To the design office,

We run cargo flights to mountain huts, masts and building sites that have no road. We need a battery-powered multirotor drone that carries 100 kg and takes off from small clearings. We fly and repair our machines ourselves, far from a workshop. We would take 100 a year.

Our cargo frame hangs from four M8 bolts on a rectangle of 142 x 250 mm. Loaded, it is 480 mm wide and 400 mm high, and it must hang clear of the ground while the aircraft stands. The pads we clear are 4.2 m across, and the turning rotors must stay inside that. On the trailer the aircraft may take up a circle of 1.85 m and a height of 1.1 m. Ready to fly but unloaded, it may weigh 120 kg, so that four people can lift it.

Our chargers serve 18-cell packs, 78.3 V when full. One person changes the packs without tools, so none may weigh more than 13 kg. We need 12 minutes of hover with the full load and a fifth of the charge left. Our charging plan allows for a draw of 32 kW in that hover.

If any one motor fails under full load, the pilot must still be able to land under control. The ground crew must be able to stop all motors without relying on the flight computer, yet one broken wire must not bring the aircraft down. Landings on rough ground load the undercarriage to about three times its standing load.

It works in rain and dust and is hosed down afterwards, so we ask for IP56. A damaged motor must come off and go back on in the field with hand tools and no soldering.

Regards,
Flight operations

## Design

**Lift inside a 4.2 m clearing**

I start with mass. My budget is 46 kg for the airframe and 44.8 kg for the packs, 91 kg in all. A rough tally of the pieces comes out higher, near 107 kg, so I size the drives for 207 kg at take-off.

A failed motor decides the rotor layout. Six single rotors hover more cheaply than stacked pairs, but if one stops, the opposite one must throttle back too, and the other four each work 50% harder. Two counter-rotating 1.2 m rotors on each of six arms, 1275 mm from the centre, span 2 x (1275 + 600) = 3750 mm.

Four arms with eight larger rotors would fit too. They lose when a motor fails. The arm opposite the dead motor must throttle back to keep the aircraft level, so four arms are left with the lift of six rotors out of eight, and each works 33% harder. Six arms keep ten out of twelve, which is 20% harder. I take six.

Each rotor then carries 207 x 9.81 / 12 = 169 N. I estimate 9.3 N m at 2400 rpm for that. A direct-drive outrunner with a 120 mm stator gives about 0.45 N m per millimetre of stack, so 22 mm gives 9.9 N m continuously, and 20 N m for seconds. With one motor out the others need about 9.3 x 1.2 = 11.2 N m. That is over the continuous rating, so it is for landing only. A gearbox would allow a smaller motor, but it would add twelve sets of gears to look after in the field.

**An arm that thrust holds shut**

The arms must fold to meet the 1.85 m circle. Folded sideways, a joint needs a collar or latch that carries the flight load. I fold them down instead, about a pin 35 mm under the tube's axis and 640 mm from the centre. Thrust then presses the joint's faces together, and the latch works only on the ground.

I size the arm for 3200 rpm, above the controllers' limit of 3000. The thrust there is estimated at 375 kgf, or 613 N an arm. At 635 mm that makes 390 N m. Over the 66 mm from the pin to the top of the faces, the pin sees 5.9 kN. It is 8 mm thick, in a fork with a 14 mm tongue, and bends at about 410 MPa, so it is hardened 420 stainless, ground to size.

Folding down sets the height of the legs. The arm reaches 723 mm beyond the fold and the pin stands 814 mm up, which leaves 91 mm over the ground. The folded aircraft fits a circle of about 1640 mm. Nothing latches a folded arm, so for the trailer a 5 m strap goes round the six tubes, under the folded blades. The way round is 6 x 0.7 = 4.2 m, and the strap holds the arms against their folds' stops. It isn't in the model yet; it is to be packed with the aircraft and comes off before flight.

The tubes are 57.15 mm 7075 with a 1.2 mm wall. The worst place is the outer hub clamp, 384 mm from the centre: 613 N x 0.89 m over a section modulus of 2890 mm³ is 190 MPa. Carbon tube would be lighter, but these ends are pinched and cross-drilled, which aluminium takes without inserts. Screws standing in holes of the tubes keep each arm's thrust upright, so friction alone does not have to. The controllers' 18 mm lead holes weaken the outer tube, so an 80 mm sleeve is bonded in behind them.

The hub is two laser-cut 1.9 mm 7075 plates, 76.2 mm apart, with channel webs between each arm's two clamps. The clamps stand 169 mm apart and turn the arm's moment into a couple of about 3.2 kN.

**Twelve drives that lift straight off**

Two sealed 6002 bearings sit in the motor base's tower. One screw from below clamps the bell, both inner rings and their spacer. Vanes under the bell's cap draw air through the coils. Three bullet pins in the base plug into the controller as the motor is lowered. To change a motor, the crew undo four propeller screws, then four base screws through holes in the cap, and draw the motor straight off.

The blades fold on 10 mm shoulder screws. At 3200 rpm I estimate a pull of 5.7 kN, which is 36 MPa in double shear. Flutter is estimated to begin above 3600 rpm. A top speed of 3200 would be too close to that near people, so, to keep a fifth in hand, the controllers cap the speed at 3600 / 1.2 = 3000 rpm. That cuts full thrust to 375 x (3000 / 3200)² = 330 kgf. At 2400 blades a year, moulding pays for its tools. The root is 18 mm thick and would form voids in one shot, so each PPS-GF40 blade is a core with a 3.5 mm cover moulded over it.

Motor bases, caps and shafts are turned, and the bases and caps then milled. Hinges and saddles are cut from sawn 6061 profile. The branched leg fittings are investment-cast in A356 and then bored, which saves carving thick blocks away. The canopy is a thermoformed ABS shell.

**Packs, current and the stop**

Four 40 Ah packs of 11.2 kg each stand in a bay under the hub, two a side. A hook-and-loop strap holds each one, and it slides out sideways over the rail. Twelve motors at 9.3 N m and 251 rad/s take 28 kW at the shafts, about 32 kW from the packs. At 63 V that is 510 A, or 128 A a pack. If one pack drops out, the other three carry 170 A each, under their 250 A fuses and 200 A plugs.

Leads run inside the arms, with a loose coil in each stub tube to feed the fold. Their plugs sit in the outer tube's mouth, which lies open when the arm is folded, so the drives unplug there; the lamp's lead has its plug at the lamp.

The controllers drive only while 12 V stand on an enable wire. Two separate supplies feed it, each through its own relay in a stop receiver and its own pole of a button at the rear. The button or the receiver opens both without software, while one broken feed leaves the other. The button lies inside the ring of turning rotors, so the receiver comes with two hand transmitters, one for the pilot and one for the ground crew.

**Standing over the cargo**

The legs splay 20 degrees to skids 946 mm apart. The load plate's underside is 498 mm up. Screw heads and the fittings' lugs reach up to 3 mm below it, so the cargo frame takes 4 mm spacers on its bolts; there the legs' fittings leave about 565 mm between them. Two channel beams carry the four M8 bolts' load to hangers on the crossbars. The skids' ends stand out past the legs: at three times the standing load, 1520 N x 132 mm over 720 mm³ is 280 MPa in 7075, which yields near 500. If two ends take it all on rough ground, it is 560, so the skids need a thicker wall.

**Building it**

The hub is closed first, round its bus and fuses. Each outer arm is built and run on the bench, then pinned to its stub. Legs, crossbars and bay follow, then avionics hatch and canopy. Balanced propellers and packs come last.

**Check against the brief**

- 100 kg payload: not shown yet, as 9.3 of 9.9 N m is too close for estimates; lift and the motors' heat to be tested, with a longer stack if they run too hot.
- Rotor span: met, 3.75 m.
- Transport: met, 1.64 m circle and about 985 mm high with the latch levers open.
- Mass: met, 91 kg budgeted and about 107 kg by the tally, against 120.
- Cargo frame: met with 4 mm spacers, it hangs 94 mm off the ground in a gap 565 mm wide, on the given bolts.
- Packs: met, 18 cells, 78.3 V, 11.2 kg against 13, strapped and plugged by hand.
- Hover time: 160 Ah x 0.8 / 510 A is 15 minutes; to be tested.
- 32 kW: just reached at 207 kg at sea level, with no margin; to be tested. Missed at 2500 m, at 32 / √0.78 = 36 kW: may the draw rise there, or must the load fall?
- One motor out: 11.2 N m is over the motors' continuous 9.9, and its 70 A over the phase plugs' 60. How long they bear it must be worked out; to be tested. At 3000 rpm, the controllers' limit, ten rotors lift 330 x 10 / 12 = 275 kgf at sea level, but about 215 at 2500 m, where the air is 22% thinner. That barely carries 207 kg, so the load allowed at each height must still be worked out.
- Independent stop: met in the circuit, with the ground crew's own transmitter; to be proved on the ground. A controller's broken enable wire stops only its own motor.
- Three times standing load: missed by the skids on two ends, until their wall is thicker; the whole undercarriage is to be tested.
- IP56: missed by the motors, which are open for cooling, with varnished windings and drains. Electronics and bus are sealed; to be tested. The packs' plugs must still be specified as sealed. Closed motors would be heavier: is IP56 without them enough for you?
- Motor change: met, eight screws and no soldering.

Weak spots that stay open: the undercarriage has no damper, and I estimate that the legs yield at a sink rate of about 1.4 m/s. How fast do you touch down? Anything harder needs dampers. Folded blades are held by friction only, and need a tie for the trailer.

The speed at which the blades begin to flutter is only estimated, and needs a spin test.

One other weak spot must change. An arm is lowered by hand, and can hit someone if it slips. Each fold needs a damper that clips on before the latch is opened and comes off before flight; its force and its fixing are still to be worked out.

To flight operations: the model that follows doesn't yet have the folds' dampers, the strap, the blades' ties, the cargo frame's spacers, sealed pack plugs or thicker skids. They hold up its release, and so do your answers on IP56, the draw and the sink rate.

design.py (build123d, millimetres) builds the pieces and their assembly, and ends with product, the parts list, where each made piece names the folder of its shop programs. Part 1 of 4:

FILE: design.py
"""Six-arm coaxial transport drone for 100 kg: arms locked, blades folded, nose toward -y."""

import functools
import math

from build123d import *


CENTRED_UP = (Align.CENTER, Align.CENTER, Align.MIN)
CENTRED_DOWN = (Align.CENTER, Align.CENTER, Align.MAX)
CUT = Mode.SUBTRACT
BOTH = (1, -1)
# Turns that point a piece's z, or a screw's head, down or along an axis
DOWN, TO_X, TO_Y, FROM_X, FROM_Y = Rot(180, 0, 0), Rot(0, 90, 0), Rot(-90, 0, 0), Rot(0, -90, 0), Rot(90, 0, 0)

PITCH = {3: 0.5, 4: 0.7, 5: 0.8, 6: 1, 8: 1.25, 16: 1}  # coarse, but for the stop button's M16 x 1
CLEAR = {3: 3.4, 4: 4.5, 5: 5.5, 6: 6.6, 8: 9}
CLINCH = {4: (5.4, 7.9), 5: (6.4, 8.7)}  # self-clinching nuts: shank and hole, body
SUNK_D = 9  # countersink for ISO 10642 M4
LEAD_IN = 0.5  # chamfer at the mouth of a tube's seat
SAW_D, SLIT = 50, 1.5  # slitting saw, and the slit that it leaves in a clamp

AIRFRAME_GRAMS = 46000
PACK_GRAMS = 11200  # an estimate

# ---- Arms: x runs out along the arm, z counts from the tubes' axes
ARM_COUNT = 6
MOTOR_R, FOLD_R = 1275, 640
TUBE_D, TUBE_WALL = 57.15, 1.2
TUBE_SEAT, SLIP_SEAT = 57.2, 57.3  # between two halves; in a ring that slips over a tube as it is drawn, up to 0.1 oversize
PIN_PLAY, SLEEVE_PIN_X = 0.1, 45  # screws that stand in holes of the tubes set and keep the direction of each arm's thrust
STUB_START, RELIEF_T = 202, 3
PLUS_WAY, MINUS_WAY, SIGNAL_WAY, LAMP_WAY = (10.8, 16), (3.6, 16), (17.5, 12), (0, 22)  # where the leads enter a stub tube
TUBE_END = 60  # beyond the motors' axis
TUBE_BORE = TUBE_D - 2 * TUBE_WALL
DOUBLER_X, DOUBLER_BORE, DOUBLER_GLUE = (-230, -150), 52, 0.3  # a sleeve, bonded in the outer tube behind the controllers' holes
# Each controller's leads end in three plugs in the outer tube's mouth, which lies open when the arm is folded; x from the fold
FOLD_PLUG_X, FOLD_PLUG_LEN, POWER_PLUG_D, SIGNAL_PLUG_D, PLUG_HOLDER_X = 30, 50, 11, 10, (30, 42)
PLUS_PLUG, MINUS_PLUG, SIGNAL_PLUG, LAMP_NOTCH = (6.8, -2), (7.3, -18), (17.8, -8), (0, -23.5)

# ---- Hub
POINT_R, VALLEY_R = 400, 312  # the star's points and valleys, at the canopy's rim
FACET_TURN, FACET_R = 72, 165.5  # a point's flank: direction of its normal, distance from the centre
PLATE_T, PLATE_INSET, PLATE_CORNER = 1.9, 7, 4
LAMINATE_T = 4
HUB_GAP = 76.2  # between the plates
DECK_Z = HUB_GAP / 2 + PLATE_T  # to either plate's outer face
CLAMP_STATIONS, CLAMP_LEN, CLAMP_W = (215, 384), 14, 76
CLAMP_RING_R, CLAMP_PILLAR, CLAMP_SPLIT, CLAMP_BOLT_Y = 32, 10.5, 0.3, 33
SPACER_RADII, SPACER_D, SPACER_THREAD = (175, 275), 7.938, 10
WEB_LEN, WEB_FLANGE, WEB_T = 181, 17.462, 1.2  # shear webs between an arm's two clamps, their flanges under the root bolts
CLAMP_H, WEB_Y, WEB_X = HUB_GAP - 2 * WEB_T, CLAMP_W / 2 + WEB_T, sum(CLAMP_STATIONS) / 2
WALL_INSET, WALL_T, WALL_WING, WALL_BEND_R = 11, 0.76, 68, 1.5  # side walls close the hub from web to web
WALL_R, WALL_BEND = VALLEY_R - WALL_INSET, FACET_TURN - 180 / ARM_COUNT
WALL_HALF = (WALL_R * math.cos(math.radians(WALL_BEND)) - FACET_R + WALL_INSET) / math.sin(math.radians(WALL_BEND))
TAB_AT, WALL_TAB, TAB_SLOT = 50, (20, 1.8), (22, 1.8)
HATCH_D, HATCH_OPENING, HATCH_BOLT_R, HATCH_BOLT_COUNT = 340, 300, 163.5, 12  # over the fuses, the bus and the CAN hub
HATCH_RING, HATCH_GROOVE = (310, 2), (2.8, 1.5)  # an O-ring, and its groove's width and depth
SEAL_D, SEAL_BORE, SEAL_LEN, SEAL_T, SEAL_STEP = 64, 55.4, 26, 2, 10
GROMMET_HOLE, GROMMET_RIM, GROMMET_BARB, GROMMET_T, GROMMET_PITCH = (22, 13), (26, 17), (23.2, 14.2), 2, 9.5
PACK_LEAD_AT, DECK_LEAD_Y, DECK_LEAD_HOLE = (196, 233), 190, 8
SECOND_LEAD_X, THROUGH_LEAD_X, HUB_LEAD_X, MINUS_LEAD_X, PLUS_LEAD_X = -56, -42, -28, 28, 42  # each lead through a plate has a grommet that grips it
PACK_LEAD_D, DECK_LEAD_D, HUB_LEAD_D = 8.5, 3, 4

# ---- Canopy: it sheds rain and lets cooling air in under its rim; the units under it are sealed, and so is the hub with the bus
CANOPY_WALL, CANOPY_DRAFT, CANOPY_TOP, CANOPY_EDGE, CANOPY_CORNER = 1.2, 3, 60, 5, 12
CANOPY_CROWN = [(294, 60), (268, 69), (188, 69), (160, 97)]  # low deck and dome: radius, height
CROWN_BLEND = 30
NOSE_W, NOSE_BACK, NOSE_TOP, NOSE_EDGE, NOSE_BLEND = 188, 125, 124, 17, 6
NOTCH_W, NOTCH_TOP = 70, 41
POST_R, POST_D = 364, 9.525
ANTENNA_X, ANTENNA_D, ANTENNA_H = 327, 27.5, 59

# ---- Power bus
INSULATOR_FLATS, INSULATOR_H, INSULATOR_THREAD = {5: 12, 6: 15}, 20, 9.5
BUS_T = 2.28
PLUS_R, MINUS_R, BUS_W = 86, 52, 16
FUSE_TURNS, FUSE_SPAN, BRANCH_SPAN = (30, 150, 210, 330), 50.8, 30  # the bolt spacings of a MEGA and of a MIDI fuse
FUSE_BLADE, BRANCH_BLADE = (68.6, 16, 1.5), (41, 12, 0.8)
FUSE_HOLDER, FUSE_HOLDER_Y = (14, 36, 12), 141
PLUS_LANE, MINUS_LANE = 13, 6.5
PACK_LUG, ARM_LUG, WIRE_LUG, LUG_TILT, LUG_TURN = (6, 10), (5, 6.4), (5, 4), 30, 35  # screw and barrel
UPRIGHT = 90  # the packs' minus lugs stand up inside the plus ring, turned away from the fuses
LUG_SLEEVE = (0.8, 8, 12)  # heat-shrink: its wall, and its length on the barrel and on the lead
TIE_Z, TIE_BAND = 20, (4.8, 1.2)  # each of those leads is tied to a spacer
TIE_SPAN = (SPACER_D + PACK_LEAD_D) / 2
BUS_Z = -HUB_GAP / 2 + INSULATOR_H

# ---- Avionics: length, width, height and place on the deck
PAD_SIZE = (56, 38, 2)
CONTROLLER, POWER_MODULE, RECEIVER, RADIO, STOP_RECEIVER = (74, 54, 18), (64, 44, 20), (60, 42, 14), (76, 54, 26), (58, 40, 14)
UNIT_PLACES = [(0, 0, LAMINATE_T), (112, 40, LAMINATE_T), (112, -40, LAMINATE_T), (-112, 0, LAMINATE_T), (0, -226, 0), (0, 226, 0)]
CAN_HUB_D, CAN_HUB_H, ARM_SOCKET_R, ARM_SOCKET_TURN = 80, 13, 32, 18
FEED_SOCKETS = [(5, 14), (5, -14), (-5, 14), (-5, 4), (-14, 9), (-14, -1)]  # two each for the flight controller, the stop receiver and the switch

# ---- Fold: x counts from the joint's faces
SLEEVE_D, SLEEVE_LEN, SLEEVE_BORE, SLEEVE_STOP = 63, 80, 54, 10
KEEL_W, RIB_W, LANE_GAP = 28, 14, 0.1
KNUCKLE_Z, KNUCKLE_R, KNUCKLE_TOP_R, FOLD_PIN_D = -35, 7.5, 4, 8
FOLD_PIN_RELIEF = (0.8, 0.2)  # width and depth of the grinding wheel's run-out under the pin's head
PINCH_X, PINCH_Z, PINCH_SLIT = (48, 70), -36.5, 42
KEEL_RELIEF = (20, 38)  # between knuckle and pinch screws
LATCH_PIVOT, CATCH, SAFETY_AT = (-2, 48), (74, 49), (15, 48)
LUG_R, LUG_SLOPE, LUG_REACH, CATCH_R, CATCH_FOOT, LUG_ROOT = 7, 50, 32, 6, 50, 5
LATCH_PIN_D, LATCH_PRESS, SAFETY_D, PIN_HEAD_D, PIN_HEAD_H = 6, 0.026, 4, 11, 2  # pressed H7/s6
NOTCH_PLAY, NOTCH_RAMP = 0.15, 1.2
LEVER_W, LEVER_SLOT, LEVER_TOP, LEVER_WEB, TAIL_T, LEVER_BOTTOM = 20, 15.2, 60, 4.8, 2.8, 42.5
LEVER_HEEL, LEVER_NECK, LEVER_TAIL, LEVER_CHANNEL = -18, 87.5, [(98, 46), (111, 49)], (86.5, 3.5)
LEVER_SPRING = (12.5, 6.2, 0.5, 0.85)  # DIN 2093 B12.5, one in each cheek: their 290 N keep the lever where it is put
FOLD_ANGLE, LATCH_ANGLE, PIN_PULL = 90, 50, 28

# ---- Pod: x counts from the motors' axis, z from the tube's axis toward a motor
SADDLE_X, SADDLE_TOP, SADDLE_W = (-68, 46), 42, 76
SADDLE_WALLS, SADDLE_FOOT, SADDLE_FLANGE, SADDLE_WEB = (15.5, 25.5), 23, 2, 1.6
SADDLE_POST, SADDLE_END_POST = 8, 9
DECK_SLOT, DECK_HOLE = (-44, 23), 14  # for the controller's phase socket; under the shaft's screw
BAND_X, BAND_W, BAND_T, BAND_SCREW_Y = (-34, 0, 34), 22, 3, 32
STRAP_LUG, STRAP_Y, WINDOW_W, WINDOW_H, WINDOW_R = (16, 22.4), (20, 37), 12, 30, 3.5
BAND_SEAT_Y, BAND_SEAT_W = 32.8, 9
SADDLE_WELL_X, SADDLE_WELL_D = 10, 11  # lightening holes between the motor's threads
BASE_BOLT, BASE_THREAD = 20.5, 10.5  # four M5 on a 58 mm circle

# ---- Motor: a stator of this diameter gives 0.45 N m for good for each millimetre of its stack
MOTOR_D, CAN_Z = 130, (55, 95.5)
BASE_CONE, BASE_TOP, BASE_FLOOR = [(50, 42), (64, 53)], 54, 45
VENT_COUNT, VENT_W, VENT_R, VENT_LEN, VENT_SKEW = 30, 5.8, 53.5, 11, 25
DRAIN_AT, DRAIN_LEN, DRAIN_DEPTH = (12, 35), 6, 4  # a slot in each pocket's floor lets water out past the saddle's edge
PHASE_WINDOW = (-51, 12, 22)  # x, length, width
BASE_DISH, DISH_GAP = [(44, 56, 49), (44.5, 51.5, 46)], 26  # two steps that hollow the cone under the coils: inner and outer radius, floor
STATOR_D, STATOR_BORE, STATOR_Z, END_TURN, STATOR_SLOTS = 120, 84, (62, 84), 5.5, 36
MAGNET_T, AIR_GAP, MAGNET_POLES = 2, 0.5, 42  # the can behind the magnets is their return path
TOWER_D, SEAT_WALL, SPOKE_W, POCKET_R = 36, 1.6, 2.2, 6.5
SHAFT_D, BEARING_D, BEARING_W, BEARING_Z, BEARING_LAND = 15, 32, 9, (46, 78), 29.5  # 6002 C3
BEARING_PRESS, BEARING_PLAY, SHAFT_PRESS = 0.01, 0.02, 0.005  # upper seat M7; the lower ring finds its place and is bonded there; shaft k5
BEARING_SPACER = (19.05, 15.5)
SHAFT_SEAT_D, BELL_PRESS, SHAFT_HOLLOW, SHAFT_THREAD, SHAFT_WASHER = 16, 0.035, (10, 34), 12, (18, 6.4, 1.6)
SHAFT_FOOT = BEARING_Z[0] + 0.4  # short of the washer, so that its screw clamps the bell, both inner rings and their spacer
CAN_BORE, CAN_MOUTH = STATOR_D + 2 * (AIR_GAP + MAGNET_T), 128
ROTOR_PIN, CAN_PIN_Z = (2, 8), 93.2
CAP_TOP, CAP_T, VANE_Z, VANE_W, CAP_BOSS_D = 102, 1.8, 91, (6, 2), 52
CAP_WELL_R, CAP_WELL_D = 18, 11  # lightening holes under the boss
CAP_NECK_D, SPIGOT_D, SPIGOT_H, KEY_HOLE = 20, 20, 2.5, 9.5  # the base screws go in through the key holes

# ---- Propeller
PIVOT_Y, BLADE_LEN, BLADE_Z = 42, 558, 122.5
ROOT_R, ROOT_H, NECK_LEN, HUB_EYE_R, BLADE_BOLT_D = 19, 18, 20, 21, 10
BUSH_D, BUSH_LEN, BUSH_PLAY, BUSH_GLUE = 13, ROOT_H - 0.2, 0.02, 0.08  # a bronze bush, bonded in the root's reamed eye
WASHER_D, WASHER_T, BLADE_PLAY = 38, 0.8, 0.4
DISC_SPRING, SPRING_SEAT = (22.5, 11.2, 0.6, 1.4), (23, 0.55)  # DIN 2093 C22.5: its 350 N keep a blade where it is put
HUB_BOLT, HUB_POST_D, HUB_WAIST, HUB_FLOOR, PIVOT_BOSS_D, HUB_FOOT = (12, 17), 11.8, 36, 4, 22, 48
TOP_PLATE_T, TOP_PLATE_EDGE = 5, 1.5
BOLT_PILOT, BOLT_THREAD = 3, 7  # a blade bolt's shoulder stands in a bored seat of the hub
HUB_SEAT_Z = BLADE_Z - ROOT_H / 2 - WASHER_T
HUB_TOP_Z = BLADE_Z + ROOT_H / 2 + WASHER_T + BLADE_PLAY
BOLT_SHOULDER = HUB_TOP_Z + TOP_PLATE_T - HUB_SEAT_Z + BOLT_PILOT
# Thickest at a fifth of the chord: stiff in torsion and heavy in the nose, a blade stays clear of flutter to more than 3600 rpm
# At 3200 rpm it pulls with 5.7 kN, bears 45 MPa at most, in the eye and in the shank, and twists 0.3 degrees nose up
# x from the pivot, chord, leading edge ahead of the pivot, pitch angle, thickness, thickness of the edges
BLADE_ROWS = [
    (NECK_LEN, 2 * ROOT_R, ROOT_R, 0, ROOT_H, ROOT_H),
    (46, 44, 19.5, 9.5, 11, 4.8),
    (74, 62, 24, 17, 8.3, 2),
    (112, 79, 29, 19, 7.4, 1.2),
    (162, 82, 30, 17, 6.6, 0.9),
    (232, 74, 28, 13.8, 5.9, 0.9),
    (320, 62, 24, 11, 5, 0.9),
    (410, 49, 19, 8.9, 4.1, 0.9),
    (485, 38, 13, 7.3, 3.2, 0.9),
    (532, 29, 8, 6.4, 2.4, 0.9),
    (BLADE_LEN, 17, 1, 6, 1.6, 0.9),
]
CAMBER, MOULD_DRAFT = 0.035, 1.5
# A blade is solid, and moulded in two shots so that it has no voids: a core that runs as a spar from the wing round the eye and back,
# and a cover of even thickness, which also fills the lengthwise slots between the core's strands in the root
CORE_COVER, CORE_DRAFT, CORE_LOOP = 3.5, 0.6, (10.4, 14.7)  # the loop's inner and outer radius
CORE_PLAN = [(46, -17), (74, -15.5), (112, -14), (162, -10.5), (232, -5), (320, 2.5), (320, 17.5), (232, 23.5), (162, 26), (112, 25.5), (74, 20), (46, 15.3)]
CORE_SLOT_W, CORE_SLOTS = 4, [((0, -8.3), (48, -8.3)), ((0, 0), (68, 1)), ((0, 8.3), (82, 11))]

# ---- Speed controller
ESC_X, ESC_W, ESC_STEP, ESC_WALL, ESC_CORNER = (-213, -75), 68, 47, 1.4, 15
ESC_CEILING, ESC_ROOF, FIN_TOP, FIN_LOW, FIN_T, FIN_PITCH, FIN_COUNT = 56.1, 57.5, 72, 67, 1.2, 6.5, 9
FIN_STEP_X, FIN_SLOPE = -150, 30
TONGUE_END, TONGUE_T, TONGUE_SCREW, TONGUE_THREAD = -58, 3, (-63.5, 30), 10
ESC_SCREW_IN, TRAY_THREAD = 4.2, 8
TRAY_T, TAB_X, TAB_W, LEAD_X, LEAD_D, LEAD_SEAL_LEN = 0.76, -220, 14, -180, 18, 6.5
RIVET_NUT = (6, 9, 9, 0.5)  # body, its length, head, its height
SUPPLY_D, SIGNAL_D, PHASE_D, LAMP_CABLE_D, LEAD_GRIP = 5.5, 4, 5, 3, 0.9  # a seal's holes are nine tenths of their leads
SUPPLY_LANES, SIGNAL_LANE, PHASE_LANES, PHASE_Z = [(3.5, -2), (-3.5, -2)], (0, 5), (-7, 0, 7), 36
PHASE_PIN, PHASE_PLUG_TOP, PHASE_SOCKET_X = (4, 9), 52, -88  # a motor plugs into its controller as it is lowered
PHASE_NOTCH = (PHASE_WINDOW[2], SADDLE_TOP)
ESC_BOARD, ESC_BOARD_R, BOARD_T, ESC_BOARD_Z, WIRE_HOLE = (132, 61), 13.5, 1.6, 53.2, 3.5
BOARD_SCREW_X, BOARD_SCREW_Y, BOARD_THREAD, LAND_D, LAND_RIB = (-50, -6, 50), 26, 5.2, 7, (5.5, 63.5)
HEAT_PAD, HEAT_PAD_X, HEAT_GAP = (47, 59, 1), 22, 0.8  # a gap filler of 5 W/mK, squeezed by a fifth behind the bridge
SOLDER_WELL, CEILING_R = (9, 2.3), 3.3  # wells keep the case clear of the soldered leads' ends
TRAY_Z = TUBE_D / 2 + RIVET_NUT[3]
ESC_MID, ESC_LEN = sum(ESC_X) / 2, ESC_X[1] - ESC_X[0]
SUPPLY_PADS, SIGNAL_PAD = [(LEAD_X + s * 4.3, -2.5) for s in BOTH], (LEAD_X + 1.5, 7)
PHASE_PADS = [(-126, y) for y in (-19.5, 0, 19.5)]

# ---- Lamp: z runs outward from the tube's end
HOLDER_D, HOLDER_Z, HOLDER_SCREW_Z = 63, (-13.5, 5), -7
LAMP_SPIGOT, LAMP_HOLLOW, LAMP_GROOVE = (56.8, 11), (50, 7.5), (55, 7, 9)  # for an O-ring 55 x 1.5
LENS_D, LENS_WALL, LENS_SHOULDER, LENS_TOP, LENS_FLUTES, FLUTE_D = 62, 2.3, 18, 28, 16, 6
LENS_RING = (8, 1, 27.2)  # radius, bead, height
LAMP_SCREW_R, LAMP_WELL_D, LAMP_BOARD_D, LAMP_LEAD_D, LAMP_PLUG_LEN = 17, 7.4, 50, 8, 14

# ---- Landing gear
SPLAY, LEG_X, LEG_Y, LEG_SPAN = 20, 189, 270, 830  # at the lower plate; along the leg to the skid's axis
LEG_D, CROSSBAR_D, BRACE_D, LEG_WALL, GEAR_WALL = 31.75, 28.575, 19.05, 2.1, 1
FITTING_D, CAST_FILLET, RIB_FILLET, SEAT_PLAY, GLUE_PLAY = 37, 1.5, 1, 0.15, 0.15
SOCKET_LEN, SOCKET_STOP, FLANGE_X, FLANGE_W, FLANGE_T = 68, 12, (-40, 25), 58, 7
SOCKET_BOLT_X, SOCKET_BOLT_Y, GUSSET, SOCKET_RIB = (-28, 15), 23.5, (4, 42), 35
PINCH_LUG = (14, 11, 16)  # long, high, wide
CROSSBAR_Z, TEE_LEN, BRANCH_D, BRANCH_LEN, BRANCH_STOP, TEE_BOLT = -325, 64, 34, 82, 25, (-19, -22)
BRACE_BOSS, BRACE_STOP = (25, 46), 19
SKID_LEN, SKID_TEE_LEN, SKID_TEE_H, SKID_STOP = 876, 56, 58, 19
GEAR_PIN, SOCKET_PIN_Z, TEE_PIN_Z, BRANCH_PIN_X, SKID_PIN_Z = (5, 35), -42, 23, -45, 42  # so that no load hangs on friction
FOOT_D, FOOT_BORE, FOOT_LEN, FOOT_Y = 58, 31, 56, 402
HANGER_X, HANGER_T, HANGER_D, HANGER_FOOT, HANGER_BOLT_Y = (71, 171), 7.94, 35, (46, 22, 8), 17
LOAD_PLATE = (358, 590)
LOAD_SLOTS, LOAD_SLOT_W, LOAD_SLOT_PITCH, LOAD_SLOT_ROWS = [(-127, 76), (0, 104), (127, 76)], 30, 38, 13
LOAD_BEAM, BEAM_NOTCH_D, LOAD_HOLE_Y = (LOAD_PLATE[1], 25.4, 19.05, 2.4), 30.5, 125  # the beams hang on the inner hangers' screws
HANGER_DROPS = (HANGER_FOOT[1] - LOAD_BEAM[3], HANGER_FOOT[1])
CHANNEL_WALL = 1.6
SKID_X = LEG_X + LEG_SPAN * math.sin(math.radians(SPLAY))
ARM_Z = DECK_Z + LEG_SPAN * math.cos(math.radians(SPLAY)) + FOOT_D / 2
TEE_X = LEG_X - (CROSSBAR_Z + DECK_Z) * math.tan(math.radians(SPLAY))
LEG_LEN = LEG_SPAN - SOCKET_STOP - SKID_STOP
LOAD_Z = CROSSBAR_Z - HANGER_FOOT[1]

# ---- Battery bay
BAY_SIDE = [(247, -40.5), (283, -158), (283, -275)]
BAY_LEN, BAY_T, FLOOR_T, CROSS_T = 440, 2, 3, 2
SLOT_COUNT, SLOT_PITCH, SLOT_W, SLOT_Z = 7, 58, 25, (-218, -97)
PACK, PACK_AT, PACK_HANDLE = (138, 214, 204), (174, 109), (26, 120, 16)
PACK_PAD = (120, 190, 14)  # higher than the outer rail, so that a pack slides straight out
BELT_W, BELT_T = 25, 1.5
RAIL, RAIL_SCREW_Y, TOP_RAIL_X, OUTER_RAIL_X = (7.938, 12.7), (-195, 0, 195), 98, 250
RAIL_HOLE_D, RAIL_HOLE_PITCH, RAIL_HOLE_COUNT = 7, 11, 12  # lightening holes on each side of a rail's middle
CROSS_Y, CROSS_W = 150, 12  # cross braces keep the bay from swaying fore and aft
FLOOR_W, FLOOR_WINDOW, RAIL_THREAD = 520, (166, 380), 12
PLUG, PLUG_AT, PLUG_SCREW = (30, 15, 49), (282, -220), (-8, 18)
CAMERA_RAIL, CAMERA_Z, CAMERA_BOLT_X = (174, 12.7, 25.4), -60, 76
CAMERA, CAMERA_SCREW_X, CAMERA_HOLE = (25, 20, 21), 8.5, 8.2
SWITCH_X, SWITCH_D, SWITCH_LEN = -44, 16, 26  # at the rear; in the front plate the camera's rail covers its hole
FLOOR_Z = BAY_SIDE[-1][1] + FLOOR_T
RAIL_Z = (-DECK_Z - RAIL[1] / 2, FLOOR_Z + RAIL[1] / 2)
FLOOR_RAIL_X = (TOP_RAIL_X, OUTER_RAIL_X)
BAY_FACE = BAY_LEN / 2 + BAY_T
PACK_Z = FLOOR_Z + PACK_PAD[2]

# ---- Hole patterns: each place has z along the screw, toward its head
ARM_TURNS = [Rot(0, 0, 360 / ARM_COUNT * k) for k in range(ARM_COUNT)]
VALLEY_TURNS = [turn * Rot(0, 0, 180 / ARM_COUNT) for turn in ARM_TURNS]
CORNERS = [(sx, sy) for sx in BOTH for sy in BOTH]
SPLAYED = Rot(0, -SPLAY, 0)
ROOT_BOLTS = [turn * Pos(x, s * CLAMP_BOLT_Y) for turn in ARM_TURNS for x in CLAMP_STATIONS for s in BOTH]
SPACERS = [turn * Pos(r, 0) for turn in VALLEY_TURNS for r in SPACER_RADII]
POSTS = [turn * Pos(POST_R, 0) for turn in ARM_TURNS]
ANTENNAS = [Pos(s * ANTENNA_X, 0) for s in BOTH]
HATCH_SCREWS = [Rot(0, 0, 360 / HATCH_BOLT_COUNT * (k + 0.5)) * Pos(HATCH_BOLT_R, 0) for k in range(HATCH_BOLT_COUNT)]
STUB_PINS = [turn * Pos(CLAMP_STATIONS[0], 0) for turn in ARM_TURNS]
WALLS = [turn * Pos(WALL_R - WALL_T / 2, 0) * Rot(0, 0, 90) for turn in VALLEY_TURNS]
WEBS = [turn * Pos(WEB_X, s * WEB_Y) * way for turn in ARM_TURNS for s, way in zip(BOTH, (FROM_Y, TO_Y))]
TAB_SLOTS = [place * Pos(s * TAB_AT, 0) for place in WALLS for s in BOTH]
BAY_LEADS, HUB_LEADS = ([Pos(x, s * DECK_LEAD_Y) for s in BOTH] for x in (THROUGH_LEAD_X, HUB_LEAD_X))
BAY_LEADS.append(Pos(SECOND_LEAD_X, DECK_LEAD_Y))
DECK_LEADS = BAY_LEADS + [Pos(x, s * DECK_LEAD_Y) for x in (MINUS_LEAD_X, PLUS_LEAD_X) for s in BOTH]
PACK_LEADS = [Pos(sx * PACK_LEAD_AT[0], sy * PACK_LEAD_AT[1]) for sx, sy in CORNERS]
FUSES, MINUS_FEET = ([Rot(0, 0, turn) * Pos(r, 0) for turn in FUSE_TURNS] for r in (PLUS_R, MINUS_R))
FUSE_ENDS = [place * Pos(FUSE_SPAN, 0) * Rot(0, 0, LUG_TURN * (-1) ** k) for k, place in enumerate(FUSES)]
MINUS_LUGS = [place * Rot(0, 0, LUG_TURN * (-1) ** k) * Pos(0, 0, BUS_T) for k, place in enumerate(MINUS_FEET)]
TIES = [Rot(0, 0, turn) * Pos(SPACER_RADII[0], 0, TIE_Z) * Rot(0, 0, 90 * (-1) ** k) for k, turn in enumerate(FUSE_TURNS)]
BRANCHES, RETURNS = ([turn * Pos(math.sqrt(r**2 - y**2), s * y) for turn in ARM_TURNS for s in BOTH] for r, y in ((PLUS_R, PLUS_LANE), (MINUS_R, MINUS_LANE)))
BRANCH_ENDS = [place * Pos(BRANCH_SPAN, 0) for place in BRANCHES]
PLUS_TAPS, MINUS_TAPS = ([Rot(0, 0, 90 * s) * Pos(r, 0) for s in BOTH] for r in (PLUS_R, MINUS_R))  # for the avionics
INSULATORS = FUSES + FUSE_ENDS + MINUS_FEET
ARM_SOCKETS = {s: Rot(0, 0, s * ARM_SOCKET_TURN) * Pos(ARM_SOCKET_R, 0) for s in (-1, 0, 1)}
LEG_TOPS = [Pos(sx * LEG_X, sy * LEG_Y) * Rot(0, 0, 90 - 90 * sx) for sx, sy in CORNERS]
SOCKET_BOLTS = [Pos(x, s * SOCKET_BOLT_Y) for x in SOCKET_BOLT_X for s in BOTH]
SOCKET_NUTS = [leg * bolt for leg in LEG_TOPS for bolt in SOCKET_BOLTS]
IN_WEB = [abs(place.position.X) > LEG_X and abs(place.position.Y) > LEG_Y for place in SOCKET_NUTS]  # a socket's outermost screw goes through a web too
WEB_NUT = (ARM_TURNS[1].inverse() * SOCKET_NUTS[IN_WEB.index(True)]).position
WEB_HOLES = [(CLEAR[5], x - WEB_X, WEB_Y - CLAMP_BOLT_Y) for x in CLAMP_STATIONS] + [(CLINCH[5][0], WEB_NUT.X - WEB_X, WEB_Y + WEB_NUT.Y)]
TOP_RAIL_SCREWS = [Pos(s * TOP_RAIL_X, y) for s in BOTH for y in RAIL_SCREW_Y]
FLOOR_SCREWS = [Pos(s * x, y) for s in BOTH for x in FLOOR_RAIL_X for y in RAIL_SCREW_Y]
RAIL_AXES = [(s * TOP_RAIL_X, RAIL_Z[0]) for s in BOTH] + [(s * x, RAIL_Z[1]) for x in FLOOR_RAIL_X for s in BOTH]
CROSS_BOLTS = [Pos(s * CROSS_Y, z) for z in RAIL_Z for s in BOTH]
RAIL_BOLTS = [Pos(RAIL[0] / 2, s * CROSS_Y) * TO_X for s in BOTH]
RAIL_HOLES = [Pos(RAIL[0] / 2, s * RAIL_HOLE_PITCH * (k + 1.25)) * TO_X for s in BOTH for k in range(RAIL_HOLE_COUNT)]
RAIL_ENDS = [way * Pos(0, 0, BAY_LEN / 2) for way in (TO_Y, FROM_Y)]
PLUG_SCREWS = [(sx * (PLUG_AT[0] + PLUG_SCREW[0]), PLUG_AT[1] + sz * PLUG_SCREW[1]) for sx, sz in CORNERS]
BEAM_HANGERS, HANGERS = ([Pos(sx * x, sy * LEG_Y) for sx, sy in CORNERS] for x in HANGER_X)
HANGER_BOLTS = [Pos(0, s * HANGER_BOLT_Y) for s in BOTH]
BAND_SCREWS = [Pos(x, s * BAND_SCREW_Y, SADDLE_TOP) for x in BAND_X for s in BOTH]
BAND_PINS = [Pos(x, BAND_SEAT_Y, 0) * TO_Y for x in BAND_X]
STRAP_THREADS = [way * Pos(x, s * BAND_SCREW_Y, STRAP_LUG[1]) for x in BAND_X for way, s in ((Rot(), 1), (DOWN, -1))]
BASE_BOLTS = [Pos(sx * BASE_BOLT, sy * BASE_BOLT) for sx, sy in CORNERS]
TONGUE_SCREWS = [Pos(TONGUE_SCREW[0], s * TONGUE_SCREW[1]) for s in BOTH]
SADDLE_WELLS = [Pos(sx * SADDLE_WELL_X, sy * SADDLE_WALLS[1], (SADDLE_FOOT + SADDLE_TOP) / 2) * (TO_Y if sy > 0 else FROM_Y) for sx, sy in CORNERS]
SADDLE_WELL_DEPTH = SADDLE_WALLS[1] - SADDLE_WALLS[0] - 2
CAP_WELLS = [Rot(0, 0, turn) * Pos(CAP_WELL_R, 0, VANE_Z) * DOWN for turn in range(0, 360, 90)]
CAN_PINS = [Rot(0, 0, turn) * Pos(MOTOR_D / 2, 0, CAN_PIN_Z) * TO_X for turn in (0, 120, 240)]
BOARD_SCREWS = [Pos(x, s * BOARD_SCREW_Y) for x in BOARD_SCREW_X for s in BOTH]
TRAY_SCREWS = [Pos(ESC_MID + sx * (ESC_LEN / 2 - ESC_SCREW_IN), sy * (ESC_W / 2 - ESC_SCREW_IN)) for sx, sy in CORNERS]
HUB_BOLTS = [Pos(sx * HUB_BOLT[0], sy * HUB_BOLT[1]) for sx, sy in CORNERS]
PIVOTS = [Pos(0, s * PIVOT_Y) for s in BOTH]
VENTS = [Rot(0, 0, 180 + 360 / VENT_COUNT * k) * Pos(VENT_R, 0) * Rot(0, 0, VENT_SKEW) for k in range(2, VENT_COUNT - 1)]
DRAINS = [Pos(sx * DRAIN_AT[0], sy * DRAIN_AT[1]) for sx, sy in CORNERS]
LAMP_SCREWS = [Pos(s * LAMP_SCREW_R, 0) for s in BOTH]
HOLDER_SCREWS = [Pos(0, 0, HOLDER_SCREW_Z) * way * Pos(0, 0, HOLDER_D / 2) for way in (TO_Y, FROM_Y)]
SOCKET_PINCH = SPLAYED * Pos(FITTING_D / 2 + 5, 0, PINCH_LUG[0] / 2 - SOCKET_LEN)
TEE_PINCHES = [Pos(PINCH_LUG[0] / 2 - BRANCH_LEN, 0, s * (BRANCH_D / 2 + 4.5)) for s in BOTH] + [Pos(TEE_BOLT[0], 0, TEE_BOLT[1])]
SOCKET_PIN, SKID_PIN = SPLAYED * Pos(0, 0, SOCKET_PIN_Z) * TO_Y, Pos(0, 0, SKID_PIN_Z) * TO_Y
TEE_PINS = [SPLAYED * Pos(0, 0, TEE_PIN_Z) * TO_Y, Pos(BRANCH_PIN_X, 0) * TO_Y]
LUG_FACE = Pos(0, -PINCH_LUG[2] / 2, 0) * FROM_Y
HANGER_PINCH = Pos(0, -PINCH_LUG[2] / 2 + 2, HANGER_D / 2 + 4) * FROM_Y


# ---------------------------------------------------------------- features that many pieces share
def lift(z):
    return Pos(0, 0, z)


def hole(d, depth):
    """A hole down from each current location."""
    Cylinder(d / 2, depth, align=CENTRED_DOWN, mode=CUT)


def tube_seat(d, depth):
    """A bore with a lead-in."""
    hole(d, depth)
    Cone(d / 2, d / 2 + LEAD_IN, LEAD_IN, align=CENTRED_DOWN, mode=CUT)


def tapped(size, depth):
    """A blind thread, drilled four pitches deeper."""
    hole(size, depth)
    hole(size - PITCH[size], depth + 4 * PITCH[size])


def pinch_hole(size, width):
    """Across a slit lug: clearance up to the slit, thread beyond it."""
    hole(CLEAR[size], width / 2)
    hole(size, width)


def saw_slit(start, end, plane=Plane.XZ):
    """What the slitting saw takes as its centre goes from start to end."""
    middle = tuple((a + b) / 2 for a, b in zip(start, end))
    with BuildSketch(plane) as path:
        SlotCenterPoint(middle, end, SAW_D)
    extrude(path.sketch, SLIT / 2, both=True, mode=CUT)


def turned(profile, mode=Mode.ADD):
    """Revolves a list of (radius, z) about z."""
    with BuildSketch(Plane.XZ) as section:
        Polygon(*profile, align=None)
    revolve(section.sketch, Axis.Z, mode=mode)


def ring(outside, bore, z0, z1):
    turned([(bore / 2, z0), (outside / 2, z0), (outside / 2, z1), (bore / 2, z1)])


def channel(long, deep, wide, wall=CHANNEL_WALL):
    """Runs along x, open toward z."""
    Box(long, wide, deep, align=CENTRED_UP)
    with Locations((0, 0, wall)):
        Box(long, wide - 2 * wall, deep, align=CENTRED_UP, mode=CUT)


def mirrored(half):
    """A whole outline from its half at positive first coordinates."""
    return half + [(-u, v) for u, v in reversed(half) if u]


def near(shapes, *points):
    """The vertices of a sketch that lie nearest to the points."""
    return [shapes.sort_by_distance((*point, 0))[0] for point in points]


def hollow_edges(part):
    """The sharp inside edges of a part."""

    def hollow(edge):
        spot = edge.position_at(0.4)
        normals = [face.normal_at(spot) for face in part.faces() if edge in face.edges()]
        return len(normals) == 2 and normals[0].dot(normals[1]) < 0.99 and part.is_inside(spot + (normals[0] - normals[1]) * 0.05)

    return part.edges().filter_by(hollow)


def make_ring(outside, bore, length):
    with BuildPart() as piece:
        ring(outside, bore, 0, length)
    return piece.part


def make_pad(length, width, thickness):
    with BuildPart() as piece:
        with BuildSketch():
            RectangleRounded(length, width, 4)
        extrude(amount=thickness)
    return piece.part


# ---------------------------------------------------------------- standard parts
CAP_HEADS = {3: (5.5, 3, 2.5), 4: (7, 4, 3), 5: (8.5, 5, 4), 6: (10, 6, 5)}  # ISO 4762: across, high, key
BUTTON_HEADS = {3: (5.7, 1.65, 2), 4: (7.6, 2.2, 2.5), 5: (9.5, 2.75, 3), 6: (10.5, 3.3, 4)}  # ISO 7380
LOCK_NUTS = {3: (5.5, 2.4, 4), 4: (7, 3.2, 5), 5: (8, 4.7, 6.2)}  # ISO 10511: flats, hexagon's height, whole height


def hex_socket(key, top, depth):
    with BuildSketch(Plane.XY.offset(top)) as socket:
        RegularPolygon(key / 2, 6, major_radius=False)
    extrude(socket.sketch, -depth, mode=CUT)


@functools.cache
def make_cap_screw(d, length):
    across, high, key = CAP_HEADS[d]
    with BuildPart() as screw:
        turned([(0, -length), (d / 2, -length), (d / 2, 0), (across / 2, 0), (across / 2, high), (0, high)])
        hex_socket(key, high, 0.55 * high)
    return screw.part


@functools.cache
def make_button_screw(d, length):
    across, high, key = BUTTON_HEADS[d]
    with BuildPart() as screw:
        turned([(0, -length), (d / 2, -length), (d / 2, 0), (across / 2, 0), (0.45 * across, 0.4 * high), (0.62 * key, high), (0, high)])
        hex_socket(key, high, 0.6 * high)
    return screw.part


def make_sunk_screw(length):
    """ISO 10642 M4."""
    with BuildPart() as screw:
        turned([(0, -length), (2, -length), (2, -2.48), (4.48, 0), (0, 0)])
        hex_socket(2.5, 0, 1.8)
    return screw.part


@functools.cache
def make_lock_nut(d):
    flats, high, whole = LOCK_NUTS[d]
    with BuildPart() as nut:
        with BuildSketch():
            RegularPolygon(flats / 2, 6, major_radius=False)
        extrude(amount=high)
        Cylinder(0.45 * flats, whole, align=CENTRED_UP)
        Hole(d / 2)
    return nut.part


@functools.cache
def make_clinch_nut(d):
    """With z = 0 on the sheet."""
    shank, body = CLINCH[d]
    return make_turned([(d / 2, -0.9), (shank / 2, -0.9), (shank / 2, 0), (body / 2, 0), (body / 2, 2), (d / 2, 2)])


def make_thin_nut(d, flats):
    with BuildPart() as nut:
        with BuildSketch():
            RegularPolygon(flats / 2, 6, major_radius=False)
            Circle(d / 2, mode=CUT)
        extrude(amount=4)
    return nut.part


def make_clip():
    """DIN 6799, for a groove of 6."""
    with BuildPart() as clip:
        with BuildSketch():
            Circle(6)
            Circle(3, mode=CUT)
            with Locations((6, 0)):
                Rectangle(12, 5.3, mode=CUT)
        extrude(amount=0.7)
    return clip.part


def make_blade_bolt():
    """A low-head shoulder screw, 10 x 28, with M8 x 7."""
    end, r = -BOLT_SHOULDER - BOLT_THREAD, BLADE_BOLT_D / 2 - 0.02
    with BuildPart() as bolt:
        turned([(0, end), (4, end), (4, -BOLT_SHOULDER), (r, -BOLT_SHOULDER), (r, 0), (8, 0), (8, 4), (7, 5), (0, 5)])
        hex_socket(5, 5, 3.5)
    return bolt.part


def make_spring_pin(d, length):
    """ISO 8752, about its middle."""
    with BuildPart() as pin:
        ring(d + 0.04, 0.6 * d, -length / 2, length / 2)
    return pin.part


def make_disc_spring(outside, bore, thick, high):
    """At its free height."""
    return make_turned([(outside / 2, 0), (outside / 2, thick), (bore / 2, high), (bore / 2, high - thick)])


def make_rivet_nut():
    body, long, head, high = RIVET_NUT  # the bulge behind the tube's wall is left out
    return make_turned([(2, -long), (body / 2, -long), (body / 2, 0), (head / 2, 0), (head / 2, high), (2, high)])


def make_lamp_plug():
    """With z = 0 on the floor of the holder's hollow; its two pins stand in the lamp's board."""
    r, top = LAMP_LEAD_D / 2 - 0.05, LAMP_SPIGOT[1] - LAMP_HOLLOW[1]  # plug and socket are drawn mated, as one piece
    return make_turned([(0, -LAMP_PLUG_LEN), (r, -LAMP_PLUG_LEN), (r, -2), (r + 1.5, -2), (r + 1.5, 0), (r, 0), (r, top), (0, top)])


def make_lead_grommet(lead):
    """With z = 0 on the plate's underside."""
    bore, r, top = LEAD_GRIP * lead / 2, DECK_LEAD_HOLE / 2, PLATE_T + GROMMET_T
    return make_turned([(bore, -GROMMET_T), (r - 0.3, -GROMMET_T), (r + 0.6, 0), (r, 0), (r, PLATE_T), (r + 1.5, PLATE_T), (r + 1.5, top), (bore, top)])


def make_o_ring(bore, cord):
    with BuildPart() as o_ring:
        Torus((bore + cord) / 2, cord / 2)
    return o_ring.part


def make_grommet():
    """An oval push-in grommet that grips a pack's two leads, with z = 0 on the plate's underside."""
    with BuildPart() as grommet:
        for size, z, high, taper in ((GROMMET_BARB, 0, -GROMMET_T, 25), (GROMMET_HOLE, 0, PLATE_T, 0), (GROMMET_RIM, PLATE_T, GROMMET_T, 0)):
            with BuildSketch(Plane.XY.offset(z)):
                SlotOverall(*size)
            extrude(amount=high, taper=taper)
        with GridLocations(GROMMET_PITCH, 0, 2, 1):
            Hole(LEAD_GRIP * PACK_LEAD_D / 2)
    return grommet.part


# ---------------------------------------------------------------- hub
def star_corners(inset):
    """The corners of the hub's six-pointed outline, moved in by inset."""

    def meet(turn_a, far_a, turn_b, far_b):
        a, b, da, db = math.radians(turn_a), math.radians(turn_b), far_a - inset, far_b - inset
        return (da * math.sin(b) - db * math.sin(a)) / math.sin(b - a), (db * math.cos(a) - da * math.cos(b)) / math.sin(b - a)

    tip, foot = meet(0, POINT_R, FACET_TURN, FACET_R), meet(FACET_TURN, FACET_R, 180 / ARM_COUNT, VALLEY_R)
    corners = [(foot[0], -foot[1]), (tip[0], -tip[1]), tip, foot]
    return [tuple((turn * Pos(*corner)).position)[:2] for turn in ARM_TURNS for corner in corners]


def make_hub_plate(holes, grommets=()):
    """holes: (diameter, places)."""
    with BuildPart() as plate:
        with BuildSketch() as outline:
            Polygon(*star_corners(PLATE_INSET), align=None)
            fillet(outline.vertices(), PLATE_CORNER)
            for d, places in [(CLEAR[5], ROOT_BOLTS), (CLEAR[4], SPACERS), *holes]:
                with Locations(places):
                    Circle(d / 2, mode=CUT)
            with Locations(TAB_SLOTS):
                SlotOverall(*TAB_SLOT, mode=CUT)
            for place in grommets:
                with Locations(place):
                    SlotOverall(*GROMMET_HOLE, mode=CUT)
        extrude(amount=PLATE_T)
    return plate.part


def make_lower_plate():
    sockets = [(CLEAR[5] if in_web else CLINCH[5][0], place) for place, in_web in zip(SOCKET_NUTS, IN_WEB)]
    bus = [(CLEAR[6], INSULATORS), (CLEAR[5], BRANCH_ENDS)]
    return make_hub_plate([*sockets, *bus, (CLINCH[4][0], TOP_RAIL_SCREWS), (DECK_LEAD_HOLE, BAY_LEADS)], PACK_LEADS)


def make_upper_plate():
    nuts = [(CLINCH[4][0], HATCH_SCREWS), (CLINCH[5][0], STUB_PINS)]
    return make_hub_plate([*nuts, (CLEAR[4], POSTS), (DECK_LEAD_HOLE, DECK_LEADS + HUB_LEADS), (HATCH_OPENING, Pos())])


def make_hatch():
    """Carries the avionics, and lifts off the fuses, the bus and the CAN hub."""
    middle, (wide, deep) = sum(HATCH_RING) / 2, HATCH_GROOVE
    with BuildPart() as hatch:
        Cylinder(HATCH_D / 2, LAMINATE_T, align=CENTRED_UP)
        with BuildSketch():
            Circle(middle + wide / 2)
            Circle(middle - wide / 2, mode=CUT)
        extrude(amount=deep, mode=CUT)
        with Locations(HATCH_SCREWS):
            Hole(CLEAR[4] / 2)
    return hatch.part


def make_damping_pad():
    return make_pad(*PAD_SIZE)


def wall_tabs():
    with Locations([(s * TAB_AT, 0) for s in BOTH]):
        Box(WALL_TAB[0], HUB_GAP + 2 * WALL_TAB[1], WALL_T, align=CENTRED_UP)


def make_side_wall():
    """A strip with two wings bent toward z, which is outward."""
    turn, back = math.radians(WALL_BEND), WALL_T * math.tan(math.radians(WALL_BEND / 2))
    face = [(WALL_HALF, WALL_T), (WALL_HALF + WALL_WING * math.cos(turn), WALL_T + WALL_WING * math.sin(turn))]
    rear = [(face[1][0] + WALL_T * math.sin(turn), face[1][1] - WALL_T * math.cos(turn)), (WALL_HALF + back, 0)]
    with BuildPart() as wall:
        with BuildSketch(Plane.XZ) as section:
            Polygon(*mirrored((face + rear)[::-1]), align=None)
            fillet(near(section.vertices(), *mirrored(rear[1:])), WALL_BEND_R + WALL_T)
            fillet(near(section.vertices(), *mirrored(face[:1])), WALL_BEND_R)
        extrude(amount=HUB_GAP / 2, both=True)
        wall_tabs()
    return wall.part


def make_arm_web():
    with BuildPart() as web:
        channel(WEB_LEN, WEB_FLANGE, HUB_GAP, WEB_T)
        for d, x, z in WEB_HOLES:
            with Locations(Pos(x, 0, z) * TO_Y):
                Hole(d / 2)
    return web.part


def make_root_clamp():
    """Half a tube clamp: an arch between two pillars that stand against the webs' flanges."""
    with BuildPart() as clamp:
        with BuildSketch(Plane.YZ) as section:
            Circle(CLAMP_RING_R)
            with GridLocations(CLAMP_W - CLAMP_PILLAR, 0, 2, 1):
                Rectangle(CLAMP_PILLAR, CLAMP_H)
            Circle(TUBE_SEAT / 2, mode=CUT)
            with Locations((0, CLAMP_SPLIT)):
                Rectangle(CLAMP_W, CLAMP_H, align=(Align.CENTER, Align.MIN), mode=Mode.INTERSECT)
            inside = CLAMP_W / 2 - CLAMP_PILLAR
            fillet(near(section.vertices(), (inside, CLAMP_H / 4), (-inside, CLAMP_H / 4)), 3.5)
        extrude(amount=CLAMP_LEN / 2, both=True)
        with GridLocations(0, 2 * CLAMP_BOLT_Y, 1, 2):
            Hole(CLEAR[5] / 2)
        Hole((5 + PIN_PLAY) / 2)
    return clamp.part


def make_spacer():
    with BuildPart() as spacer:
        Cylinder(SPACER_D / 2, HUB_GAP)
        with Locations(Pos(0, 0, HUB_GAP / 2), DOWN * Pos(0, 0, HUB_GAP / 2)):
            tapped(4, SPACER_THREAD)
    return spacer.part


def make_canopy_post():
    return make_ring(POST_D, 4, CANOPY_TOP - CANOPY_WALL - DECK_Z)


def make_arm_seal():
    """Closes the canopy's notch: a flap between the plates and a stepped collar on the tube."""
    with BuildPart() as seal:
        with BuildSketch():
            RectangleRounded(HUB_GAP, CLAMP_W, 2)
        extrude(amount=SEAL_T)
        Cylinder(SEAL_D / 2 + 1.5, SEAL_STEP, align=CENTRED_UP)
        Cylinder(SEAL_D / 2, SEAL_LEN, align=CENTRED_UP)
        Hole(SEAL_BORE / 2)
    return seal.part


def canopy_crown(wall):
    """Half the section of the low deck and the dome, wall thinner."""
    (foot, low), rest = CANOPY_CROWN[0], CANOPY_CROWN[1:]
    with BuildSketch() as section:
        Polygon(*mirrored([(foot + 8, 0), (foot + 8, low - 2.8), *rest]), align=None)
        fillet(near(section.vertices(), *mirrored(rest)), CROWN_BLEND)
        if wall:
            offset(amount=-wall, kind=Kind.INTERSECTION)
        split(bisect_by=Plane.YZ)
    return section.sketch

@functools.cache
def canopy_body(wall, rim=-DECK_Z):
    """The canopy as a solid, from the height rim up; wall thinner on all sides but the open one."""
    inset = lambda z: wall + (z + DECK_Z) * math.tan(math.radians(CANOPY_DRAFT))
    with BuildPart() as points:
        with BuildSketch(Plane.XY.offset(rim)) as plan:
            corners = star_corners(inset(rim))
            Polygon(*corners, align=None)
            fillet(near(plan.vertices(), *corners[1::4], *corners[2::4]), CANOPY_CORNER - inset(rim))
            fillet(near(plan.vertices(), *corners[0::4], *corners[3::4]), CANOPY_CORNER + inset(rim))
        extrude(amount=CANOPY_TOP - wall - rim, taper=CANOPY_DRAFT)
        fillet(points.faces().sort_by(Axis.Z)[-1].edges(), CANOPY_EDGE - wall)
    with BuildPart() as nose:
        with BuildSketch(), Locations((0, -(VALLEY_R + NOSE_BACK) / 2)):
            Rectangle(NOSE_W - 2 * inset(0), VALLEY_R - NOSE_BACK - 2 * inset(0))
        extrude(amount=NOSE_TOP - wall, taper=CANOPY_DRAFT)
        fillet(nose.edges().filter_by(lambda edge: edge.center().Z > 1), NOSE_EDGE - wall)
    with BuildPart() as body:
        add(nose.part)
        revolve(Plane.XZ * canopy_crown(wall), Axis.Z)
        fillet(hollow_edges(body.part).filter_by(lambda edge: edge.center().Z > CANOPY_TOP - 2 - wall), NOSE_BLEND + wall)
        add(points.part)
    return body.part


def make_canopy():
    outside, room = canopy_body(0), canopy_body(CANOPY_WALL, -DECK_Z - 5)
    with BuildPart() as canopy:
        add(outside)
        add(room, mode=CUT)
        with Locations([turn * Pos(POINT_R, 0, NOTCH_TOP) for turn in ARM_TURNS]):
            Box(24, NOTCH_W, 2 * HUB_GAP, align=CENTRED_DOWN, mode=CUT)
        with Locations(POSTS):
            Hole(CLEAR[4] / 2)
        with Locations(ANTENNAS):
            Hole(CLEAR[8] / 2)
    return canopy.part


# ---------------------------------------------------------------- power bus and avionics
def make_bus_ring(radius, holes):
    with BuildPart() as bus:
        with BuildSketch():
            Circle(radius + BUS_W / 2)
            Circle(radius - BUS_W / 2, mode=CUT)
            for d, places in holes:
                with Locations(places):
                    Circle(d / 2, mode=CUT)
        extrude(amount=BUS_T)
    return bus.part


def make_plus_ring():
    return make_bus_ring(PLUS_R, [(CLEAR[6], FUSES), (CLINCH[5][0], BRANCHES + PLUS_TAPS)])


def make_minus_ring():
    return make_bus_ring(MINUS_R, [(CLEAR[6], MINUS_FEET), (CLINCH[5][0], RETURNS + MINUS_TAPS)])


def make_insulator(size):
    with BuildPart() as insulator:
        with BuildSketch():
            RegularPolygon(INSULATOR_FLATS[size] / 2, 6, major_radius=False)
        extrude(amount=INSULATOR_H)
        with Locations(Pos(0, 0, INSULATOR_H), DOWN):
            hole(size, INSULATOR_THREAD)
    return insulator.part


def make_fuse(size, span, blade, body):
    """A bolt-down fuse; its origin is the inner bolt."""
    with BuildPart() as fuse:
        with BuildSketch():
            with Locations((span / 2, 0)):
                RectangleRounded(*blade[:2], 3)
                with GridLocations(span, 0, 2, 1):
                    Circle(CLEAR[size] / 2, mode=CUT)
        extrude(amount=blade[2])
        with Locations((span / 2, 0)):
            Box(*body, align=CENTRED_UP)
    return fuse.part


def lug_mouth(size, tilt=LUG_TILT):
    """Where the lead enters a lug, with z toward the lead."""
    return Pos(2.2 * size, 0, BUS_T / 2) * Rot(0, 90 - tilt, 0) * lift(2 * size)


def make_cable_lug(size, barrel, tilt=LUG_TILT):
    with BuildPart() as lug:
        with BuildSketch():
            Circle(size + 0.5)
            Rectangle(2.3 * size, barrel - 1, align=(Align.MIN, Align.CENTER))
            Circle(CLEAR[size] / 2, mode=CUT)
        extrude(amount=BUS_T)
        with Locations(lug_mouth(size, tilt)):
            Cylinder(barrel / 2, 2 * size, align=CENTRED_DOWN)
    return lug.part


def make_lug_sleeve():
    """As shrunk on a pack lead's lug, with z = 0 at the barrel's mouth."""
    (wall, down, up), barrel, lead = LUG_SLEEVE, PACK_LUG[1] / 2, PACK_LEAD_D / 2
    outside = [(barrel + wall, -down), (barrel + wall, wall), (lead + wall, 3 * wall), (lead + wall, up)]
    return make_turned(outside + [(lead, up), (lead, 0), (barrel, 0), (barrel, -down)])


def make_lead_tie():
    """Round a spacer, which stands on z, and the lead that crosses it at x."""
    (wide, thick), long = TIE_BAND, SPACER_D + PACK_LEAD_D  # drawn as a plain loop, without its head and its crossing turn
    with BuildPart() as tie:
        with BuildSketch(), Locations(((long - SPACER_D) / 2, 0)):
            SlotOverall(long + 2 * thick, SPACER_D + 2 * thick)
            SlotOverall(long, SPACER_D, mode=CUT)
        extrude(amount=wide / 2, both=True)
    return tie.part


def unit_case(size):
    """The case of a bought electronic unit, with a row of sockets in each end."""
    length, width, high = size
    with BuildSketch() as plan:
        RectangleRounded(length, width, 5)
    case = extrude(plan.sketch, high)
    chamfer(case.edges().group_by(Axis.Z)[-1], 1.2)
    with Locations([(sx * length / 2, y, high / 2) for sx in BOTH for y in (-11, 0, 11)]):
        Box(3, 9, 5, mode=CUT)


def make_unit(size):
    with BuildPart() as unit:
        unit_case(size)
    return unit.part


def make_radio():
    """With a fan in its lid and two stub aerials that stand up into the canopy's nose."""
    length, _, high = RADIO
    with BuildPart() as radio:
        unit_case(RADIO)
        with Locations((0, 0, high)):
            hole(36, 4)
            Cylinder(7, 4, align=CENTRED_DOWN)
            with PolarLocations(12, 7), Locations((0, 0, -2.5)):
                Box(11, 1, 3.2, rotation=(0, 0, 20))
            with GridLocations(length - 16, 0, 2, 1):
                Cylinder(4, 46, align=CENTRED_UP)
    return radio.part


def make_can_hub():
    """All sockets face the hatch: three for each arm, and six in the middle."""
    with BuildPart() as hub:
        Cylinder(CAN_HUB_D / 2, CAN_HUB_H, align=CENTRED_UP)
        with Locations((0, 0, CAN_HUB_H)), Locations([turn * place for turn in ARM_TURNS for place in ARM_SOCKETS.values()] + FEED_SOCKETS):
            hole(7, 1.5)
    return hub.part


def make_antenna():
    with BuildPart() as antenna:
        Cylinder(ANTENNA_D / 2, ANTENNA_H, align=CENTRED_UP)
        fillet(antenna.edges().sort_by(Axis.Z)[-1], 2.5)
        Cylinder(4, 7, align=CENTRED_DOWN)
    return antenna.part


def make_camera():
    """Looks along z."""
    wide, deep, high = CAMERA
    with BuildPart() as camera:
        with BuildSketch():
            RectangleRounded(wide, high, 3)
        extrude(amount=deep)
        Cylinder(7, deep + 7, align=CENTRED_UP)
        with Locations((0, 0, deep + 7)):
            hole(10, 1.5)
        with Locations([Pos(s * CAMERA_SCREW_X, 0) * DOWN for s in BOTH]):
            hole(3, 6)
    return camera.part


def make_switch():
    """A sealed latching stop button with an M16 x 1 body and two poles, each on a lead of its own."""
    r = SWITCH_D / 2
    return make_turned([(0, -SWITCH_LEN), (r, -SWITCH_LEN), (r, 0), (r + 2, 0), (r + 2, 2), (r - 2, 2), (r - 2, 6), (r + 3, 6), (r + 3, 10), (r, 12), (0, 12)])


# ---------------------------------------------------------------- arm tubes and folds
def tube_holes(across, upright):
    """(diameter, place on the tube's face) of pairs of holes, each given as diameter and x."""
    face = Pos(0, 0, TUBE_D / 2)
    return [(d, Pos(x, 0) * way * face) for holes, ways in ((across, (TO_Y, FROM_Y)), (upright, (Rot(), DOWN))) for d, x in holes for way in ways]


def make_drilled_tube(start, end, holes):
    with BuildPart() as tube:
        with BuildSketch(Plane.YZ.offset(start)):
            Circle(TUBE_D / 2)
            Circle(TUBE_BORE / 2, mode=CUT)
        extrude(amount=end - start)
        for d, place in holes:
            with Locations(place):
                hole(d, 5)
    return tube.part


def stub_tube_holes():
    return tube_holes([(4 + PIN_PLAY, FOLD_R - SLEEVE_PIN_X)], []) + [(5 + PIN_PLAY, STUB_PINS[0] * lift(TUBE_D / 2))]


def make_stub_tube():
    return make_drilled_tube(STUB_START, FOLD_R - SLEEVE_STOP, stub_tube_holes())


def make_strain_relief():
    """Bonded into the stub tube's mouth: grips the arm's seven leads, and keeps what enters at the fold out of the hub."""
    with BuildPart() as relief:
        with BuildSketch():
            Circle(TUBE_BORE / 2 - 0.05)
            for d, (y, z) in ((SUPPLY_D, PLUS_WAY), (SUPPLY_D, MINUS_WAY), (SIGNAL_D, SIGNAL_WAY), (LAMP_CABLE_D, LAMP_WAY)):
                with Locations(mirrored([(y, z)])):
                    Circle(LEAD_GRIP * d / 2, mode=CUT)
        extrude(amount=RELIEF_T)
    return relief.part


def arm_tube_holes():
    """With x from the motors' axis."""
    across = [(4 + PIN_PLAY, x) for x in (FOLD_R + SLEEVE_PIN_X - MOTOR_R, *BAND_X)] + [(3 + PIN_PLAY, TUBE_END + HOLDER_SCREW_Z)]
    return tube_holes(across, [(LEAD_D, LEAD_X), (RIVET_NUT[0], TAB_X)])


def make_arm_tube():
    return make_drilled_tube(FOLD_R + SLEEVE_STOP - MOTOR_R, TUBE_END, arm_tube_holes())


def doubler_profile():
    r, long = (TUBE_BORE - DOUBLER_GLUE) / 2, DOUBLER_X[1] - DOUBLER_X[0]
    return [(DOUBLER_BORE / 2, long), (r - LEAD_IN, long), (r, long - LEAD_IN), (r, 0), (DOUBLER_BORE / 2, 0)]


def doubler_holes():
    """(diameter, place on the sleeve's face); z runs inward along the arm."""
    face = lift((TUBE_BORE - DOUBLER_GLUE) / 2)
    return [(d, lift(DOUBLER_X[1] - x) * side * face) for d, x in ((LEAD_D, LEAD_X), (RIVET_NUT[0], TAB_X)) for side in (TO_X, FROM_X)]


def make_doubler():
    """Doubles the wall round the leads' holes and the rivet nuts, whose edges then bear 40 MPa hovering and 66 at full thrust."""
    with BuildPart() as doubler:
        turned(doubler_profile())
        for d, place in doubler_holes():
            with Locations(place):
                hole(d, 5)
    return doubler.part


def make_fold_plug(d):
    """About its parting; slim enough to pass the tube's hole beside the leads that went before it."""
    r, end = d / 2, FOLD_PLUG_LEN / 2  # plug and socket are drawn mated, as one piece
    return make_turned([(0, -end), (r - 1, -end), (r, 1 - end), (r, -0.5), (r - 0.5, 0), (r, 0.5), (r, end - 1), (r - 1, end), (0, end)])


def make_plug_holder():
    """Keeps an arm's six plugs from rattling, and draws out with them; the lamp's lead lies in its notch."""
    with BuildPart() as holder:
        with BuildSketch():
            Circle(TUBE_BORE / 2 + 0.3)
            for d, centre in ((POWER_PLUG_D, PLUS_PLUG), (POWER_PLUG_D, MINUS_PLUG), (SIGNAL_PLUG_D, SIGNAL_PLUG)):
                with Locations(mirrored([centre])):
                    Circle(LEAD_GRIP * d / 2, mode=CUT)
            SlotCenterPoint((0, -TUBE_BORE / 2), LAMP_NOTCH, LAMP_CABLE_D, mode=CUT)
        extrude(amount=PLUG_HOLDER_X[1] - PLUG_HOLDER_X[0])
    return holder.part


def hinge_section():
    """The profile of both hinge halves: a ring with a keel below and a rib above."""
    with BuildSketch() as section:
        Circle(SLEEVE_D / 2)
        Rectangle(KEEL_W, KNUCKLE_R - KNUCKLE_Z, align=(Align.CENTER, Align.MAX))
        Rectangle(RIB_W, LATCH_PIVOT[1] + LUG_R, align=(Align.CENTER, Align.MIN))
        Circle(SLEEVE_BORE / 2, mode=CUT)
    return section.sketch
